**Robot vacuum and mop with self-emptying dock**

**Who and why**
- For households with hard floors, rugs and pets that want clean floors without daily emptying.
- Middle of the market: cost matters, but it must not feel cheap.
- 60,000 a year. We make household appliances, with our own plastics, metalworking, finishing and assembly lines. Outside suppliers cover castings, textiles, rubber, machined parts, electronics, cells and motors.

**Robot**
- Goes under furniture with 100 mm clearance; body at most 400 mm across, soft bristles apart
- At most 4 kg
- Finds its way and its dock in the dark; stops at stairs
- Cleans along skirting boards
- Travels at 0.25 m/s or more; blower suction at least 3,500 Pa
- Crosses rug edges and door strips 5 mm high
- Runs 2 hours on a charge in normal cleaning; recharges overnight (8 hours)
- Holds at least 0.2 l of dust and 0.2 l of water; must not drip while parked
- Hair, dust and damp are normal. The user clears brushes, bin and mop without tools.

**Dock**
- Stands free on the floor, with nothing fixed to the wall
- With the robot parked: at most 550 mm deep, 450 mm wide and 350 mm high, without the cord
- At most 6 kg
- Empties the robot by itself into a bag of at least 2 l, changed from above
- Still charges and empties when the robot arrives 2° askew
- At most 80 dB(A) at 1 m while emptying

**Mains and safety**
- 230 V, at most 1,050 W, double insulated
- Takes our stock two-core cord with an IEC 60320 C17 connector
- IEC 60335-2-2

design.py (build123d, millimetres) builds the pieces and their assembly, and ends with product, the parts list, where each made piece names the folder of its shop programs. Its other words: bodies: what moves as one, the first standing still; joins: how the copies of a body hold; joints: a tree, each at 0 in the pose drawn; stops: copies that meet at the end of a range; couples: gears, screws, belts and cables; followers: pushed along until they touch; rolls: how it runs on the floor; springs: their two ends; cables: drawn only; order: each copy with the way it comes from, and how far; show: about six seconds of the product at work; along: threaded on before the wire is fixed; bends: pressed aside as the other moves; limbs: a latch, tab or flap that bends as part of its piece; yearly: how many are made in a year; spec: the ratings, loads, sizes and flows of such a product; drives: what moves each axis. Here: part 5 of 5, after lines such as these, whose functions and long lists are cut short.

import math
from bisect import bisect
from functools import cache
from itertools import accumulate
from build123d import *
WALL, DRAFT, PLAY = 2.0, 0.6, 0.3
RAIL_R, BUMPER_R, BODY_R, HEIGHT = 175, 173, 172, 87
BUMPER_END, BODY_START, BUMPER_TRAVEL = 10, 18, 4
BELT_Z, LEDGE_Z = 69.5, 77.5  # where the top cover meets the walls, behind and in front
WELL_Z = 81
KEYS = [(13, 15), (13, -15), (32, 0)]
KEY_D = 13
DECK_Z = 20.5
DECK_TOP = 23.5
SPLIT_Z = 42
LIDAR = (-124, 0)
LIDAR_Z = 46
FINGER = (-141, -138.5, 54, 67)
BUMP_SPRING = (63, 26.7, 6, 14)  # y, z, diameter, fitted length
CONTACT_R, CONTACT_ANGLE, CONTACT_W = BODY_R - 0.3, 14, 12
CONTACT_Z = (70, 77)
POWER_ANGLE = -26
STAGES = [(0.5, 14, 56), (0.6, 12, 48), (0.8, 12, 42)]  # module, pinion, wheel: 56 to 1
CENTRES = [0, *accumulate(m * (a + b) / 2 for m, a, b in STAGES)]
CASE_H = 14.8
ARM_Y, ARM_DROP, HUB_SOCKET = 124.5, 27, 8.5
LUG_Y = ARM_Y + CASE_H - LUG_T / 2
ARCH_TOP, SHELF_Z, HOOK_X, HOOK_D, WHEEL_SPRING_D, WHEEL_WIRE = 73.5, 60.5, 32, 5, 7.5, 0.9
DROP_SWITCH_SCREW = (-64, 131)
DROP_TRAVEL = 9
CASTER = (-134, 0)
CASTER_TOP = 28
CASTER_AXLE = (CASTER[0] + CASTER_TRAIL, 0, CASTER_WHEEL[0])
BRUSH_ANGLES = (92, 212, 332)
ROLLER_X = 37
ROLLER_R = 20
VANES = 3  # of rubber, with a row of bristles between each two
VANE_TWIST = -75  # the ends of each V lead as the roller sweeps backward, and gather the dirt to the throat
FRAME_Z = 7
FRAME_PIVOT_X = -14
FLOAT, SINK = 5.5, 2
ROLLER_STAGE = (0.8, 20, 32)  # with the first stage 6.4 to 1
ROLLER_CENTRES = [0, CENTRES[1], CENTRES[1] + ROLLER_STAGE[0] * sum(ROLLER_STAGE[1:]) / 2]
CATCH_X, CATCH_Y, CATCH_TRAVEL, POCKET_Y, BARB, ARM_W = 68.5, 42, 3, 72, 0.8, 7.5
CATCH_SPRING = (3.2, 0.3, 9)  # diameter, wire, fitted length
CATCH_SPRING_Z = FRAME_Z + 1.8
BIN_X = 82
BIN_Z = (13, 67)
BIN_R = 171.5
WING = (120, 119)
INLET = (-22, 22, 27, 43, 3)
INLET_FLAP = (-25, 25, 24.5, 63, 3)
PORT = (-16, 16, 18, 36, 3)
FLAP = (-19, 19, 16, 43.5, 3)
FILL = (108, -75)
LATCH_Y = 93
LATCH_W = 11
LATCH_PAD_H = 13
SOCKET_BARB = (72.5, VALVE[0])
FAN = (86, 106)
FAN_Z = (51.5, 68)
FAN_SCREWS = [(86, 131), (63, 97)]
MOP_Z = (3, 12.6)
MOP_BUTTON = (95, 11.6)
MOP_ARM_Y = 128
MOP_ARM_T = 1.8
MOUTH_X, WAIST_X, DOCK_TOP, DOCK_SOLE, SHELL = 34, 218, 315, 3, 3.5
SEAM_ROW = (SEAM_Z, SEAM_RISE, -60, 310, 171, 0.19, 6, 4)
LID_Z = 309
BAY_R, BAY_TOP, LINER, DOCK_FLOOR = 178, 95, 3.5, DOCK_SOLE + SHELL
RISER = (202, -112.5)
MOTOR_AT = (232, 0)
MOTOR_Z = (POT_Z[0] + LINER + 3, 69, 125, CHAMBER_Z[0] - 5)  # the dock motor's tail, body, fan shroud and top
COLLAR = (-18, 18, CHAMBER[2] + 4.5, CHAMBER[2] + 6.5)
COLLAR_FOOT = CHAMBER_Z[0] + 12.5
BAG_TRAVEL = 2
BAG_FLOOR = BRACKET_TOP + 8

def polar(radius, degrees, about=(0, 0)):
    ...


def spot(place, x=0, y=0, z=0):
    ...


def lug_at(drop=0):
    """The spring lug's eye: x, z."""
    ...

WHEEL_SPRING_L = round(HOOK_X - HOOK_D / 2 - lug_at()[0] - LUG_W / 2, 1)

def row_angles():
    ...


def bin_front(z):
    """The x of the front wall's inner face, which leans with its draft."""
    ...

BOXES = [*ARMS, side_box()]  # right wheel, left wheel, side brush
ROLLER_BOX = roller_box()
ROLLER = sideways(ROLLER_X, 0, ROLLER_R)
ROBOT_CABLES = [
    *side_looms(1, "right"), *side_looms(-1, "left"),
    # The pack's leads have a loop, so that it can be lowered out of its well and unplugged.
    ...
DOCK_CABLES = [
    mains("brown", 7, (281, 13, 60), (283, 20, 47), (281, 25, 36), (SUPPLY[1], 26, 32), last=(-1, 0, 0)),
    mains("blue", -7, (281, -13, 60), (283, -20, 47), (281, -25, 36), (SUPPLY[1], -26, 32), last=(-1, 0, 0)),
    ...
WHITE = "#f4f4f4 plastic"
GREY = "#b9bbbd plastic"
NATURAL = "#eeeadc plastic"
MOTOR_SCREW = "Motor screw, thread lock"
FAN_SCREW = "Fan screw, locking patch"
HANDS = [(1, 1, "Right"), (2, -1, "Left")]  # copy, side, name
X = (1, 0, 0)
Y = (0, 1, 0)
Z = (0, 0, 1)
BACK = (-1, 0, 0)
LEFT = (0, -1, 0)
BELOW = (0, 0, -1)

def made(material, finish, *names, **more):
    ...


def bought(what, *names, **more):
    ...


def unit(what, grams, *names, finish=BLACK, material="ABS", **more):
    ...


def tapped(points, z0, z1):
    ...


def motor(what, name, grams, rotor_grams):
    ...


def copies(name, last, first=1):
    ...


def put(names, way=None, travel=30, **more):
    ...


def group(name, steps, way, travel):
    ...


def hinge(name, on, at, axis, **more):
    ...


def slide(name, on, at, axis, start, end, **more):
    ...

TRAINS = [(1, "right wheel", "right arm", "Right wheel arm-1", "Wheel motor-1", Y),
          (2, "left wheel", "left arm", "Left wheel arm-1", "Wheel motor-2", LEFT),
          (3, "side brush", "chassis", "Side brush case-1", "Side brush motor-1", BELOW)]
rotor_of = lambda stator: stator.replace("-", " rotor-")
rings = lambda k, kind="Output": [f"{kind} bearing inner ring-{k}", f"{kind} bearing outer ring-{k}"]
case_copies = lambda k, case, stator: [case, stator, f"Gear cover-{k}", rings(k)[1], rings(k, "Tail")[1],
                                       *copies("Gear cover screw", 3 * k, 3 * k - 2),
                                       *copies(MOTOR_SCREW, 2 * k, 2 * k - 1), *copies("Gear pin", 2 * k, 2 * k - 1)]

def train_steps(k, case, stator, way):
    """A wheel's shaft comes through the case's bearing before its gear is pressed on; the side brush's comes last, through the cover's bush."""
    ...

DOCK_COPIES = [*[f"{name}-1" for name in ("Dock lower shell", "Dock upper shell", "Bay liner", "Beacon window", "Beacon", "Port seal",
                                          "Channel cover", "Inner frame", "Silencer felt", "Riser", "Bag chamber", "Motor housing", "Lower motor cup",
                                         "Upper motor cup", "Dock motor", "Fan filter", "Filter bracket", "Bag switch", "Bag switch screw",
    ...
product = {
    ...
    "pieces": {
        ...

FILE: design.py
        **made("fabric", "#e6e6e6 fabric", "Mop cloth"),
        **made("cold-heading steel C10C", "zinc steel", "Caster stem", "Output shaft"),
        **made("spring steel", "steel", "Wheel spring", "Bumper spring", "Catch spring"),
        **made("brass C260", "nickel", "Charging contact"),
        **made("phosphor bronze", "nickel", "Contact leaf", flexible=True),
        **made("FR4", "green", "Main board", "Key board", "Dock board"),
        # All four can motors are ordered with one face (2 x M3 on 17, pilot 6.5) and one knurled 2 mm shaft, so that they share pinion and screws.
        **motor("brushed DC motor 370, 14.4 V 6 W, 5500 rpm, knurled shaft, with two-phase Hall encoder and suppression capacitors", "Wheel motor",
                38, 24),
        **motor("brushed DC motor 24.4 x 18.5, 14.4 V 3 W, 10000 rpm, knurled shaft, with suppression capacitors", "Side brush motor", 22, 9),
        **motor("brushed DC motor 27.7 x 38, 14.4 V 12 W, 8000 rpm, knurled shaft, with suppression capacitors", "Roller motor", 52, 42),
        **unit("brushless blower motor 14.4 V 30 W, 27000 rpm, 4000 Pa, with driver and speed signal", 145, "Fan", material="PBT-GF30",
               threads=tapped(FAN_SCREWS, FAN_Z[0], FAN_Z[0] + 5.5)),
        **unit("brushless blower motor 14.4 V 30 W, 27000 rpm, 4000 Pa, with driver and speed signal", 25, "Fan impeller", finish=NATURAL),
        **unit("universal vacuum motor 230 V 1000 W, 32000 rpm, class II, with thermal cut-out, suppression capacitor and keyed plug", 950,
               "Dock motor",
               finish="zinc steel", material="steel"),
        **unit("universal vacuum motor 230 V 1000 W, 32000 rpm, class II, with thermal cut-out, suppression capacitor and keyed plug", 350,
               "Dock motor rotor",
               finish="aluminium", material="steel"),
        **unit("time-of-flight lidar 5 V 1.5 W with coaxial motor and angle encoder", 55, "Lidar"),
        **unit("time-of-flight lidar 5 V 1.5 W with coaxial motor and angle encoder", 30, "Lidar head"),
        **unit("lithium-ion battery 14.4 V 5.2 Ah, 4S2P 18650, with protection, charge cut-off, thermistor and keyed plug", 410, "Battery",
               finish="#2f7fd0 plastic"),
        **unit("line laser obstacle sensor 5 V", 12, "Line laser"),
        **unit("infrared wall distance sensor 3.3 V", 5, "Wall sensor"),
        **unit("infrared cliff sensor 3.3 V", 3, "Cliff sensor", finish="#d8d8d8 plastic"),
        **unit("infrared docking receiver 3.3 V, with a left and a right eye", 3, "Docking receiver"),
        **unit("two Hall switches 3.3 V on a strip, 3 mT", 1, "Bin and mop sensor", finish="green"),
        **unit("slotted optical switch 3.3 V", 1, "Right bump sensor", "Left bump sensor"),
        **unit("plunger switch 30 V 0.1 A, 9 mm travel", 1, "Right drop switch", "Left drop switch"),
        **unit("plunger switch 30 V 0.1 A, 9 mm travel", 0.05, "Right drop switch plunger", "Left drop switch plunger"),
        **unit("microswitch 30 V 0.1 A, 2 mm travel", 1, "Bag switch"),
        **unit("microswitch 30 V 0.1 A, 2 mm travel", 0.03, "Bag switch plunger"),
        **unit("push switch 30 V 0.1 A", 1, "Power button", "Power button plunger", finish=GREY),
        **unit("speaker 28 mm, 8 ohm 1 W", 12, "Speaker"),
        **unit("peristaltic water pump 5 V 1 W, with one inlet and two tubes", 30, "Water pump", finish=NATURAL),
        **unit("tank outlet valve 5 mm, self-closing", 1, "Tank valve", finish=NATURAL),
        **unit("water socket 3.5 mm with O-ring, valve pin and hose barb", 1, "Tank socket", finish=NATURAL),
        **unit("barbed drip nozzle 4 mm", 0.2, "Drip nozzle", finish=NATURAL),
        **unit("pleated HEPA filter cartridge 73 x 52 x 12, with pull tab", 12, "Pleated filter", finish=WHITE),
        **unit("steel pin 3 x 24, knurled at one end", 1.3, "Caster axle", finish="steel", material="steel"),
        **unit("nylon bristle tuft", 0.3, "Bristle tuft", finish=WHITE, material="PA6", flexible=True),
        **unit("nylon strip brush, 0.15 bristles on a 1.6 backing", 1, "Bristle row", material="PA6", flexible=True),
        **unit("sintered bronze bush 4 x 7 x 3, oil-impregnated", 0.5, "Side brush bush", finish="bronze", material="sintered bronze"),
        **unit("sealed ball bearing MR128-2RS 8 x 12 x 3.5", 0.5, "Collar bearing inner ring", "Collar bearing outer ring", finish="steel",
               material="steel"),
        **unit("rubber cable grommet for an 8 hole", 0.4, "Grommet", finish="black rubber", material="rubber"),
        **unit("fleece dust bag 2.5 l with card collar", 28, "Dust bag", finish="#f0f0ea fabric", material="fabric"),
        **unit("enclosed power supply 230 V to 24 V 1.2 A, class II, with fuse", 170, "Power supply"),
        **unit("solid-state relay 230 V 10 A with fuse, neutral link and keyed 2-pole motor socket", 45, "Motor relay"),
        **unit("infrared docking beacon 5 V, with a left and a right beam and an indicator lamp", 4, "Beacon"),
        **unit("mains inlet IEC C18 250 V 10 A, with two screw feet", 9, "Mains inlet"),
        **bought("TAPPING 2.9x9.5", "Bottom cover screw", "Top cover screw", "Wheel housing screw", "Side brush case screw", "Frame screw",
                 "Duct screw", "Lidar screw", "Unit screw", "Shell screw", "Liner screw", "Inner frame screw", "Channel screw",
                 "Chamber screw", "Motor housing screw", "Dock unit screw", "Dock board screw", "Inlet screw"),
        **bought("TAPPING 2.2x6.5", "Top frame screw", "Island screw", "Key board screw", "Receiver screw", "Power button screw", "Strip screw",
                 "Bump sensor screw", "Gear cover screw", "Drop switch screw", "Roller cover screw", "Laser screw", "Wall sensor screw",
                 "Cliff sensor screw", "Bag switch screw", "Main board screw", "Contact screw", "Leaf screw", "Catch screw", "Tank socket screw",
                 "Bin sensor screw", "Beacon screw"),
        **bought("ISO7045 M3x5", MOTOR_SCREW), **bought("ISO7045 M3x8", FAN_SCREW),
        **bought("ISO2338 2x16", "Gear pin"), **bought("ISO2338 2x14", "Idler pin"), **bought("ORING 3x0.8", "Caster grip ring"),
        **bought("FOOT 12x3", "Foot"), **bought("MAGNET 6x3", "Magnet"),
        **bought("BEARING 683", "Tail bearing inner ring", "Tail bearing outer ring"),
        **bought("BEARING 684", "Output bearing inner ring", "Output bearing outer ring"),
        **bought("BEARING 698", "Roller bearing inner ring", "Roller bearing outer ring"),
    },
    "bodies": {
        "chassis": ["Chassis-1"],
        "bumper": ["Bumper-1", "Window-1", "Bumper strip-1", *copies("Strip screw", 5)],
        **{carrier: case_copies(k, case, stator) for k, _, carrier, case, stator, _ in TRAINS[:2]},
        **{f"{name} motor": [rotor_of(stator), f"Motor pinion-{k}"] for k, name, _, _, stator, _ in TRAINS},
        **{f"{name} {gear.lower()}": [f"{gear}-{k}"] for k, name, *_ in TRAINS for gear in ("First gear", "Second gear")},
        **{name: [f"Output gear-{k}", f"Output shaft-{k}", rings(k)[0], rings(k, "Tail")[0], f"Wheel hub-{k}", f"Tyre-{k}"]
           for k, name, *_ in TRAINS[:2]},
        "side brush": ["Output gear-3", "Output shaft-3", rings(3, "Tail")[0], "Side brush hub-1", "Side brush-1", "Magnet-3",
                       *copies("Bristle tuft", 3)],
        "caster": ["Caster fork-1", "Caster stem-1", "Caster grip ring-1", "Caster axle-1"],
        "caster wheel": ["Caster wheel-1"],
        "brush frame": ["Brush frame-1", "Roller gear case-1", "Roller gear cover-1", "Roller motor-1", "Idler pin-1", rings(3)[1],
                        rings(1, "Collar")[1],
                        "Roller bearing inner ring-1", "Roller end cap-1", "Brush guard-1", "Guard lip-1", "Inlet bellows-1",
                        *copies("Roller cover screw", 3), *copies("Frame screw", 2), *copies(MOTOR_SCREW, 8, 7)],
        "roller": ["Roller core-1", "Roller sleeve-1", "Roller gear-1", rings(3)[0], rings(1, "Collar")[0], "Roller bearing outer ring-1",
                   *copies("Bristle row", VANES)],
        "roller idler": ["Roller idler gear-1"],
        "roller motor": ["Roller motor rotor-1", "Motor pinion-4"],
        **{f"{hand.lower()} catch": [f"Guard catch-{k}", f"Catch bolt-{k}", f"Catch screw-{k}"] for k, _, hand in HANDS},
        **{f"{hand.lower()} drop switch": [f"{hand} drop switch plunger-1"] for *_, hand in HANDS},
        "power button": ["Power button plunger-1"],
        "lidar": ["Lidar head-1"],
        "fan": ["Fan impeller-1"],
        "dock": DOCK_COPIES,
        "dock fan": ["Dock motor rotor-1"],
        "dock lid": ["Dock lid-1", "Lid liner-1", "Lid seal-1"],
        "dust bag": ["Dust bag-1"],
        "bag switch": ["Bag switch plunger-1"],
    },
    # Bin, filter, mop, roller, caster and side brush come out by hand for cleaning
    "joins": [
        *[join_ for k, _, _, case, stator, _ in TRAINS
          for join_ in ([f"Gear pin-{2 * k - 1}", case, "press"], [f"Gear pin-{2 * k}", case, "press"],
                        [rings(k, "Tail")[1], f"Gear cover-{k}" if k < 3 else case, "press"], [rings(k, "Tail")[0], f"Output shaft-{k}", "press"],
                        [f"Motor pinion-{k}", rotor_of(stator), "press"], [f"Output gear-{k}", f"Output shaft-{k}", "press"])],
        *[join_ for k, _, _, case, *_ in TRAINS[:2]
          for join_ in ([rings(k)[1], case, "press"], [rings(k)[0], f"Output shaft-{k}", "press"],
                        [f"Wheel hub-{k}", f"Output shaft-{k}", "press"], [f"Tyre-{k}", f"Wheel hub-{k}", "overmould"],
                        [f"Battery pad-{k}", "Bottom cover-1", "glue"], [f"Drip nozzle-{k}", "Chassis-1", "glue"])],
        ["Duct gasket-1", "Dock lower shell-1", "glue"], ["Duct gasket-2", "Bag chamber-1", "glue"],
        ["Mop cloth-1", "Mop plate-1", "glue"],  # hook-and-loop tape holds the cloth, which peels off for washing
        ["Brush guard-1", "Brush frame-1", "snap"],  # only its two front hooks; the two catches hold its back, and it tilts out when they are slid in
        *[["Side brush-1", insert, "overmould"] for insert in ("Side brush hub-1", *copies("Bristle tuft", 3))],
        *[[row_, "Roller sleeve-1", "press"] for row_ in copies("Bristle row", VANES)],
        ["Side brush bush-1", "Gear cover-3", "press"], ["Magnet-1", "Bin-1", "glue"], ["Magnet-2", "Mop plate-1", "glue"],
        ["Magnet-3", "Side brush hub-1", "press"],
        ["Magnet-3", "Output shaft-3", "glue"],  # only the magnet's pull holds here, so that the side brush comes off by hand
        *[[foot_, "Dock lower shell-1", "glue"] for foot_ in copies("Foot", 4)],

        *[[f"{a}-1", f"{b}-1", how] for a, b, how in (
            ("Window", "Bumper", "glue"), ("Caster stem", "Caster fork", "press"), ("Caster axle", "Caster fork", "press"),
            ("Caster grip ring", "Caster stem", "snap"), ("Idler pin", "Roller gear case", "press"), ("Guard lip", "Brush guard", "glue"),
            ("Roller sleeve", "Roller core", "press"), ("Roller bearing outer ring", "Roller core", "press"),
            ("Roller bearing inner ring", "Roller end cap", "press"), ("Inlet bellows", "Brush frame", "press"),
            ("Outlet gasket", "Fan duct", "glue"), ("Exhaust duct", "Fan", "press"), ("Exhaust foam", "Chassis", "glue"), ("Bin lid", "Bin", "weld"),
            ("Filter cover", "Bin lid", "press"), ("Door seal", "Bin door", "press"), ("Door seal", "Bin lid", "press"),
            ("Inlet flap", "Bin", "snap"),
            ("Collar bearing outer ring", "Roller gear case", "press"), ("Collar bearing inner ring", "Roller gear", "press"),
            ("Grommet", "Bag chamber", "snap"),
            ("Fill plug", "Bin lid", "snap"), ("Emptying flap", "Bin", "snap"), ("Tank valve", "Bin", "glue"), ("Bin lid", "Top cover", "snap"),
            ("Mop plate", "Chassis", "snap"), ("Right mop button", "Mop plate", "glue"),
            ("Left mop button", "Mop plate", "glue"), ("Filter gasket", "Pleated filter", "glue"), ("Silencer felt", "Inner frame", "glue"),
            ("Beacon window", "Bay liner", "glue"), ("Riser", "Bag chamber", "glue"),
            ("Lower motor cup", "Dock motor", "press"), ("Upper motor cup", "Dock motor", "press"), ("Filter bracket", "Bag chamber", "snap"),
            ("Lid seal", "Dock lid", "press"), ("Lid liner", "Dock lid", "weld"))],
        ["Motor pinion-4", "Roller motor rotor-1", "press"], [rings(3)[0], "Roller gear-1", "press"], [rings(3)[1], "Roller gear cover-1", "press"],
    ],
    "joints": [
        slide("bumper", "chassis", (FINGER[0], 0, DECK_Z), X, 0, BUMPER_TRAVEL),
        *[hinge(carrier, "chassis", spot(BOXES[k - 1]), Y, range=[0, ARM_DROP], holds_by="load", lifted=True) for k, _, carrier, *_ in TRAINS[:2]],
        *[hinge(name + part, carrier, spot(BOXES[k - 1], x, 0, CASE_H / 2), Z if k == 3 else Y) for k, name, carrier, *_ in TRAINS
          for part, x in zip((" motor", " first gear", " second gear", ""), CENTRES)],
        hinge("caster", "chassis", (*CASTER, CASTER_TOP), Z),
        hinge("caster wheel", "caster", CASTER_AXLE, Y),
        hinge("brush frame", "chassis", (FRAME_PIVOT_X, 0, SPLIT_Z), Y, range=[-FLOAT, SINK], holds_by="load", lifted=True),
        *[hinge(name, "brush frame", spot(ROLLER_BOX, x), Y) for name, x in zip(("roller motor", "roller idler", "roller"), ROLLER_CENTRES)],
        *[slide(f"{hand.lower()} catch", "brush frame", (CATCH_X, side * CATCH_Y, FRAME_Z), (0, -side, 0), 0, CATCH_TRAVEL)
          for _, side, hand in HANDS],
        *[slide(f"{hand.lower()} drop switch", "chassis", (DROP_SWITCH_SCREW[0], side * LUG_Y, lug_at()[1]), X, -0.5, DROP_TRAVEL)
          for _, side, hand in HANDS],
        slide("power button", "chassis", (*polar(BODY_R - 4, POWER_ANGLE), sum(CONTACT_Z) / 2), (*polar(-1, POWER_ANGLE), 0), 0, 1),
        hinge("lidar", "chassis", (*LIDAR, LIDAR_Z), Z),
        hinge("fan", "chassis", (*FAN, FAN_Z[1]), Z),
        slide("dock", "chassis", (BAY_R, 0, 30), X, 0, 400, comes_out=True),  # the dock stands by itself and the robot drives out of it
        hinge("dock fan", "dock", (*MOTOR_AT, MOTOR_Z[2]), Z),
        slide("dock lid", "dock", (WAIST_X, 0, LID_Z), Z, 0, 160, loose=True),
        slide("dust bag", "dock", (WAIST_X, 0, BAG_FLOOR), Z, 0, 145, loose=True, after={"dock lid": 160}),
        slide("bag switch", "dock", (RISER[0], sum(COLLAR[2:]) / 2, COLLAR_FOOT - 3), Z, -0.5, BAG_TRAVEL - 0.5),
    ],
    "stops": [
        {"joint": "bumper", "at": 0, "between": ["Bumper strip-1", "Chassis-1"]},
        {"joint": "bumper", "at": BUMPER_TRAVEL, "between": ["Bumper-1", "Chassis-1"]},
        *[{"joint": f"{hand.lower()} catch", "at": at, "between": [f"Guard catch-{k}", "Brush guard-1"]} for k, _, hand in HANDS
          for at in (0, CATCH_TRAVEL)],
        *[{"joint": f"{side.lower()} arm", "at": at, "between": [f"{side} wheel arm-1", f"{side} wheel housing-1"]} for side in ("Right", "Left")
          for at in (0, ARM_DROP)],
        {"joint": "brush frame", "at": SINK, "between": ["Brush frame-1", "Chassis-1"]},
        {"joint": "brush frame", "at": -FLOAT, "between": ["Brush frame-1", "Top frame-1"]},
    ],
    "couples": [
        *[{"follows": name + follower, "drive": name + driver, "ratio": -wheel / pinion_, "between": [f"{a}-{k}", f"{b}-{k}"]}
          for k, name, *_ in TRAINS
          for follower, driver, a, b, (_, pinion_, wheel) in ((" second gear", "", "Second gear", "Output gear", STAGES[2]),
              (" first gear", " second gear", "First gear", "Second gear", STAGES[1]),
              (" motor", " first gear", "Motor pinion", "First gear", STAGES[0]))],
        {"follows": "roller idler", "drive": "roller", "ratio": -ROLLER_STAGE[2] / ROLLER_STAGE[1],
         "between": ["Roller idler gear-1", "Roller gear-1"]},
        {"follows": "roller motor", "drive": "roller idler", "ratio": -STAGES[0][2] / STAGES[0][1],
         "between": ["Motor pinion-4", "Roller idler gear-1"]},
    ],
    "followers": [*[{"joint": f"{hand.lower()} drop switch", "between": [f"{hand} drop switch plunger-1", f"{hand} wheel arm-1"], "toward": 1}
                    for *_, hand in HANDS],
                  {"joint": "bag switch", "between": ["Bag switch plunger-1", "Dust bag-1"], "toward": 1}],
    "drives": [
        *[{"joint": name, "by": [stator, rotor_of(stator)], "rated": 0.2, "peak": 0.5, "speed": 490} for _, name, _, _, stator, _ in TRAINS[:2]],
        {"joint": "side brush", "by": ["Side brush motor-1", "Side brush motor rotor-1"], "rated": 0.04, "peak": 0.1, "speed": 1000},
        {"joint": "roller", "by": ["Roller motor-1", "Roller motor rotor-1"], "rated": 0.05, "peak": 0.1, "speed": 7200},
        {"joint": "lidar", "by": ["Lidar-1", "Lidar head-1"], "rated": 0.002, "peak": 0.005, "speed": 2160},
        {"joint": "fan", "by": ["Fan-1", "Fan impeller-1"], "rated": 0.008, "peak": 0.014, "speed": 162000},
        {"joint": "dock fan", "by": ["Dock motor-1", "Dock motor rotor-1"], "rated": 0.2, "peak": 0.4, "speed": 192000},
    ],
    "rolls": {"along": BACK, "wheels": [["right wheel", "Tyre-1"], ["left wheel", "Tyre-2"], ["caster wheel", "Caster wheel-1"]]},
    "springs": [
        *[{"copy": f"Wheel spring-{k}", "from": [arm, [HOOK_X - HOOK_D / 2 - WHEEL_SPRING_L, side * LUG_Y, lug_at()[1]]],
           "to": ["chassis", [HOOK_X - HOOK_D / 2, side * LUG_Y, lug_at()[1]]]}
          for k, side, arm in ((1, 1, "right arm"), (2, -1, "left arm"))],
        *[{"copy": f"Bumper spring-{k}", "from": ["bumper", [FINGER[1], side * BUMP_SPRING[0], BUMP_SPRING[1]]],
           "to": ["chassis", [FINGER[1] + BUMP_SPRING[3], side * BUMP_SPRING[0], BUMP_SPRING[1]]]}
          for k, side, _ in HANDS],
        *[{"copy": f"Catch spring-{k}", "from": ["brush frame", [CATCH_X, side * (CATCH_Y - CATCH_SPRING[2]), CATCH_SPRING_Z]],
           "to": [f"{hand.lower()} catch", [CATCH_X, side * CATCH_Y, CATCH_SPRING_Z]]} for k, side, hand in HANDS],
    ],
    "limbs": [{"name": "emptying flap", "of": "Emptying flap-1",
               "box": [[BIN_R - 3, FLAP[0] - 1, FLAP[2] - 1], [BIN_R + 3, FLAP[1] + 1, PORT[3] + 1.5]], "at": [BIN_R + 0.6, 0, PORT[3] + 1.5],
               "axis": LEFT, "range": [0, 45]},
              {"name": "inlet flap", "of": "Inlet flap-1",
               "box": [[BIN_X, INLET_FLAP[0] - 1, INLET_FLAP[2] - 1], [BIN_X + 6, INLET_FLAP[1] + 1, INLET[3] + 8]],
               "at": [bin_front(INLET[3] + 8) + 0.4, 0, INLET[3] + 8], "axis": LEFT, "range": [0, 55]},
              *[{"name": f"{name} key", "of": "Keypad-1", "box": [[x - KEY_D / 2, y - KEY_D / 2, WELL_Z - 4], [x + KEY_D / 2, y + KEY_D / 2, HEIGHT]],
                 "at": [x + KEY_D / 2, y, WELL_Z + 2], "axis": LEFT, "range": [0, 7]}
                for name, (x, y) in zip(("start", "return", "spot"), KEYS)],
              {"name": "bin latch", "of": "Bin lid-1",
               "box": [[WING[0] + 4, LATCH_Y - LATCH_W / 2 - 0.5, BIN_Z[1] - LATCH_PAD_H - 1], [155, LATCH_Y + LATCH_W / 2 + 0.5, BELT_Z + 2]],
               "at": [WING[0] + 3, LATCH_Y, BIN_Z[1] + WALL / 2], "axis": Y, "range": [0, 4.5]},
              *[{"name": f"{hand.lower()} mop catch", "of": "Mop plate-1", "with": [f"{hand} mop button-1"],
                 "at": [MOP_BUTTON[0], side * (MOP_ARM_Y + WALL - MOP_ARM_T / 2), MOP_Z[0] + WALL], "axis": (side, 0, 0), "range": [0, 3.4],
                 "box": [[MOP_BUTTON[0] - ARM_W / 2 - 2, side * (MOP_ARM_Y + 1.5) - 1.6, MOP_Z[0] + WALL + 0.5],
                         [MOP_BUTTON[0] + ARM_W / 2 + 2, side * (MOP_ARM_Y + 1.5) + 1.6, DECK_TOP + 4]]} for _, side, hand in HANDS]],
    "bends": [["Inlet bellows-1", "Bin-1"]],
    # Rails. Mains 230 V 4.6 A: C18 inlet to the fused supply, and to the fused relay, into which the dock motor plugs (0.75 mm2, class II).
    # 24 V 1.2 A: supply to the dock board, whose switch feeds the two contact leaves. Its 5 V 0.2 A feeds the beacon's two beams, the relay's input,
    # the bag switch and the pressure sensor, whose hose reads the vacuum behind the bag.
    # Charging: contacts, key board and top loom to a BQ24650 on the main board, which by itself gives 1 A up to 16.8 V and heeds the pack's thermistor.
    # 14.4 V, 6.3 A with all drives at their peak and 8.3 A with all stalled: battery (JST VH, 10 A fuse) to the main board.
    # 5 V 1.5 A and 3.3 V 0.8 A: converters on the main board, fed by battery or dock. The dock or the power button wakes them,
    # and the controller lets them go before the pack is flat.
    # Wheel motors: a DRV8870 bridge each, limited to 0.53 A (0.5 N m) by a shunt that the controller reads; their looms also carry the encoder
    # and the drop switch. The bridges brake by shorting.
    # Roller (2 A, JST XH) and side brush (0.5 A): a MOSFET, a diode and a shunt each, by which the controller cuts a jammed brush.
    # Pump (5 V 0.2 A): a MOSFET and a diode.
    # Blower (2.1 A, 2.5 A on a low pack, JST XH): rail, speed command and speed signal.
    # Lidar and line laser: 5 V, and a serial line each to the Linux module that maps. Six cliff sensors and the wall sensor: analogue inputs.
    # Bump sensors, the Hall switches of bin and mop plate, the docking receiver's two eyes and the keys: digital inputs. Speaker: a PAM8302 amplifier.
    # The controller cuts all drives at any key, at a cliff, and when a wheel has dropped and runs light; a wheel that drops under load is
    # climbing a sill. It runs blower and roller only with the bin in, and the pump only with the mop plate on.
    "cables": [core for cores in ROBOT_CABLES + DOCK_CABLES for core in cores],
    # Each of the four gearboxes gets 0.5 g of PAO-lithium grease for plastics on its teeth and pins before its cover goes on.
    "order": [
        put("Chassis-1"),
        *group("caster", [put("Caster fork-1"), put("Caster stem-1", BELOW, 45), put("Caster grip ring-1", Z, 10), put("Caster wheel-1", BELOW),
                          put("Caster axle-1", Y, 40)], BELOW, 45),
        put([*copies("Cliff sensor", 6), "Tank socket-1"], BELOW), put([*copies("Cliff sensor screw", 6), "Tank socket screw-1"], BELOW),
        put([*copies("Drip nozzle", 2), "Exhaust foam-1"], Z, 50),
        *group("brush unit", [
            put("Brush frame-1"),
            *group("roller", [put("Roller core-1"), put("Roller sleeve-1", LEFT, 180),
                              *[put(f"Bristle row-{k + 1}", spot(Pos(-ROLLER_X, 0, -ROLLER_R) * ROLLER, *polar(1, angle + VANE_TWIST / 2)))
                                for k, angle in enumerate(row_angles())],
                              put(["Roller bearing inner ring-1", "Roller bearing outer ring-1"], Y), put("Roller end cap-1", Y)], BELOW, 50),
            *group("roller drive",
                   [put("Roller gear case-1"), put("Idler pin-1", LEFT), put(rings(1, "Collar"), LEFT),
                    put(["Roller motor-1", "Roller motor rotor-1"], Y),
                    put(copies(MOTOR_SCREW, 8, 7), LEFT), put("Motor pinion-4", LEFT),
                    put("Roller idler gear-1", LEFT), put("Roller gear-1", LEFT),
                    *group("roller cover", [put("Roller gear cover-1"), put(rings(3), Y)], LEFT, 20),
                    put(copies("Roller cover screw", 3), LEFT)], LEFT, 60),
            put(copies("Frame screw", 2), Z), put("Inlet bellows-1", X),
            *group("guard", [put("Brush guard-1"), put("Guard lip-1", BELOW)], BELOW, 30),
            put(copies("Guard catch", 2), BELOW), put(copies("Catch spring", 2), Z, 10), put(copies("Catch bolt", 2), Z),
            put(copies("Catch screw", 2), Z)], Z, 90),
        *[step for k, name, _, case, stator, way in TRAINS for step in group(name + " drive", train_steps(k, case, stator, way), Z, 90)],
        put(copies("Side brush case screw", 2), Z), put(["Right wheel housing-1", "Left wheel housing-1"], Z, 50),
        put(copies("Wheel housing screw", 6), Z), put(copies("Wheel spring", 2), Z),
        *[put([f"{hand} drop switch-1", f"{hand} drop switch plunger-1"], Z) for *_, hand in HANDS], put(copies("Drop switch screw", 2), Z),
        put("Bin and mop sensor-1", Z), put("Bin sensor screw-1", Z),
        *group("blower", [put("Fan duct-1"), put("Outlet gasket-1", LEFT), put("Fan gasket-1", Z), put(["Fan-1", "Fan impeller-1"], Z),
                          put(copies(FAN_SCREW, 2), BELOW), put("Exhaust duct-1", Y)], Z, 70),
        put(copies("Duct screw", 2), BELOW),
        put(["Right bump sensor-1", "Left bump sensor-1", "Line laser-1", "Wall sensor-1", "Speaker-1", "Water pump-1"], Z, 60),
        put([*copies("Bump sensor screw", 2), *copies("Laser screw", 2), "Wall sensor screw-1", *copies("Unit screw", 4)], Z),
        put(["Lidar-1", "Lidar head-1"], Z), put(copies("Lidar screw", 3), Z), put("Main board-1", Z), put(copies("Main board screw", 4), Z),
        put("Bumper strip-1", BELOW, 40), put(copies("Bumper spring", 2), Z),
        *group("top", [put("Top cover-1"), put("Keypad-1", Z), put("Button island-1", Z), put(copies("Island screw", 3), BELOW),
                       put([*copies("Charging contact", 2), "Docking receiver-1"], BELOW), put(["Power button-1", "Power button plunger-1"], BELOW),
                       put([*copies("Contact screw", 2), "Receiver screw-1", "Power button screw-1"], BELOW),
                       put("Top frame-1", BELOW), put(copies("Top frame screw", 6), BELOW),
                       put("Key board-1", BELOW), put(copies("Key board screw", 4), BELOW)], Z, 50),
        put(copies("Top cover screw", 6), BELOW, 70), *group("bumper", [put("Bumper-1"), put("Window-1", BACK, 190)], BACK, 200),
        put(copies("Strip screw", 5), BELOW),
        put("Battery-1", BELOW, 55), *group("sole", [put("Bottom cover-1"), put(copies("Battery pad", 2), Z)], BELOW, 30),
        put(copies("Bottom cover screw", 6), BELOW),
        *group("side brush", [put("Side brush hub-1"), put("Side brush-1", BELOW),
                              *[put(f"Bristle tuft-{k + 1}", (*polar(1, angle), -0.4)) for k, angle in enumerate(BRUSH_ANGLES)],
                              put("Magnet-3", Z)], BELOW, 20),
        *group("bin", [put("Bin-1"), put("Tank valve-1", BACK), put("Emptying flap-1", X), put("Inlet flap-1", path=[[8, 0, 0], [0, 0, 50]]),
                       put("Magnet-1", Z, 50), put("Bin lid-1", Z), *group("door", [put("Bin door-1"), put("Door seal-1", BELOW)], Z, 20),
                       *group("filter", [put("Pleated filter-1"), put("Filter gasket-1", Y)], Z, 60), put("Filter sponge-1", Z, 60),
                       put(["Filter cover-1", "Fill plug-1"], Z)], X, 110),
        *group("mop", [put("Mop plate-1"), put("Right mop button-1", Y), put("Left mop button-1", LEFT), put("Magnet-2", Z),
                       put("Mop cloth-1", BELOW)], BELOW, 35),
        *group("dock", [
            put("Dock lower shell-1"), put(copies("Foot", 4), BELOW), put("Channel cover-1", BELOW), put(copies("Channel screw", 5), BELOW),
            put(["Power supply-1", "Motor relay-1", "Dock board-1", "Mains inlet-1"], Z, 80),
            put([*copies("Dock unit screw", 4), *copies("Dock board screw", 4), *copies("Inlet screw", 2)], Z),
            *group("liner", [put("Bay liner-1"), put(["Beacon window-1", "Port seal-1"], X), put("Beacon-1", X), put("Beacon screw-1", X),
                             *[put(f"Contact leaf-{k}", (*polar(1, side * CONTACT_ANGLE), 0)) for k, side, _ in HANDS],
                             put(copies("Leaf screw", 2), Z)], Z, 90),
            put(copies("Liner screw", 4), Z), put("Duct gasket-1", Z),
            # The tower brings the inner frame with it, so the base lies open while its two leads and its hose are plugged.
            *group("tower", [
                put("Bag chamber-1"), put(["Bag switch-1", "Bag switch plunger-1"], Z, 150), put("Duct gasket-2", Z, 100),
                put("Bag switch screw-1", Z, 150), put("Grommet-1", Z, 150),
                *group("suction motor",
                       [put(["Dock motor-1", "Dock motor rotor-1"]), put("Upper motor cup-1", Z), put("Lower motor cup-1", BELOW),
                        put("Motor housing-1", BELOW, 120)], BELOW, 20),
                put(copies("Motor housing screw", 4), BELOW), put("Riser-1", LEFT),
                *group("deck", [put("Inner frame-1"), put("Silencer felt-1", Z, 80)], BELOW, 130)], Z, 150),
            put(copies("Inner frame screw", 4), Z, 100),
            put("Dock upper shell-1", Z, 270), put(copies("Shell screw", 4), BELOW, 70), put(copies("Chamber screw", 4), Z),
            put("Fan filter-1", Z, 150), put("Filter bracket-1", Z, 150), put("Dust bag-1", Z, 150),
            *group("lid", [put("Dock lid-1"), put("Lid liner-1", BELOW), put("Lid seal-1", BELOW)], Z, 20)], X, 160),
    ],
    "show": [
        {"move": {"dock fan": 1440, "emptying flap": 45, "inlet flap": 55, "lidar": 180}, "seconds": 0.6},
        {"move": {"dock fan": 2880, "emptying flap": 0, "lidar": 360}, "seconds": 0.5},
        {"move": {"roll": 320, "dock": 320, "side brush": 1080, "roller": -2160, "fan": 2880, "lidar": 1440}, "seconds": 2.5},
        {"move": {"bumper": BUMPER_TRAVEL, "brush frame": -FLOAT, "side brush": 1440, "roller": -2880, "fan": 3600, "lidar": 1800}, "seconds": 0.6},
        {"move": {"bumper": 0, "brush frame": 0, "caster": 180, "side brush": 1800, "roller": -3600, "fan": 4320, "lidar": 2160}, "seconds": 0.6},
        {"move": {"roll": 0, "dock": 0, "side brush": 2520, "roller": -5040, "fan": 5760, "lidar": 3240}, "seconds": 2.3},
    ],
    "spec": {"size": [RAIL_R + SEAM_ROW[3], 396, DOCK_TOP], "grams": 3300 + 5300, "volts": 230, "watts": 1050, "run_hours": 2,
             "flows": [{"of": "water", "bar": 0.01, "in": [*FILL, BIN_Z[1] - 20], "out": [*SOCKET_BARB, DECK_TOP + 5.5], "bore": 1.5}]},
}
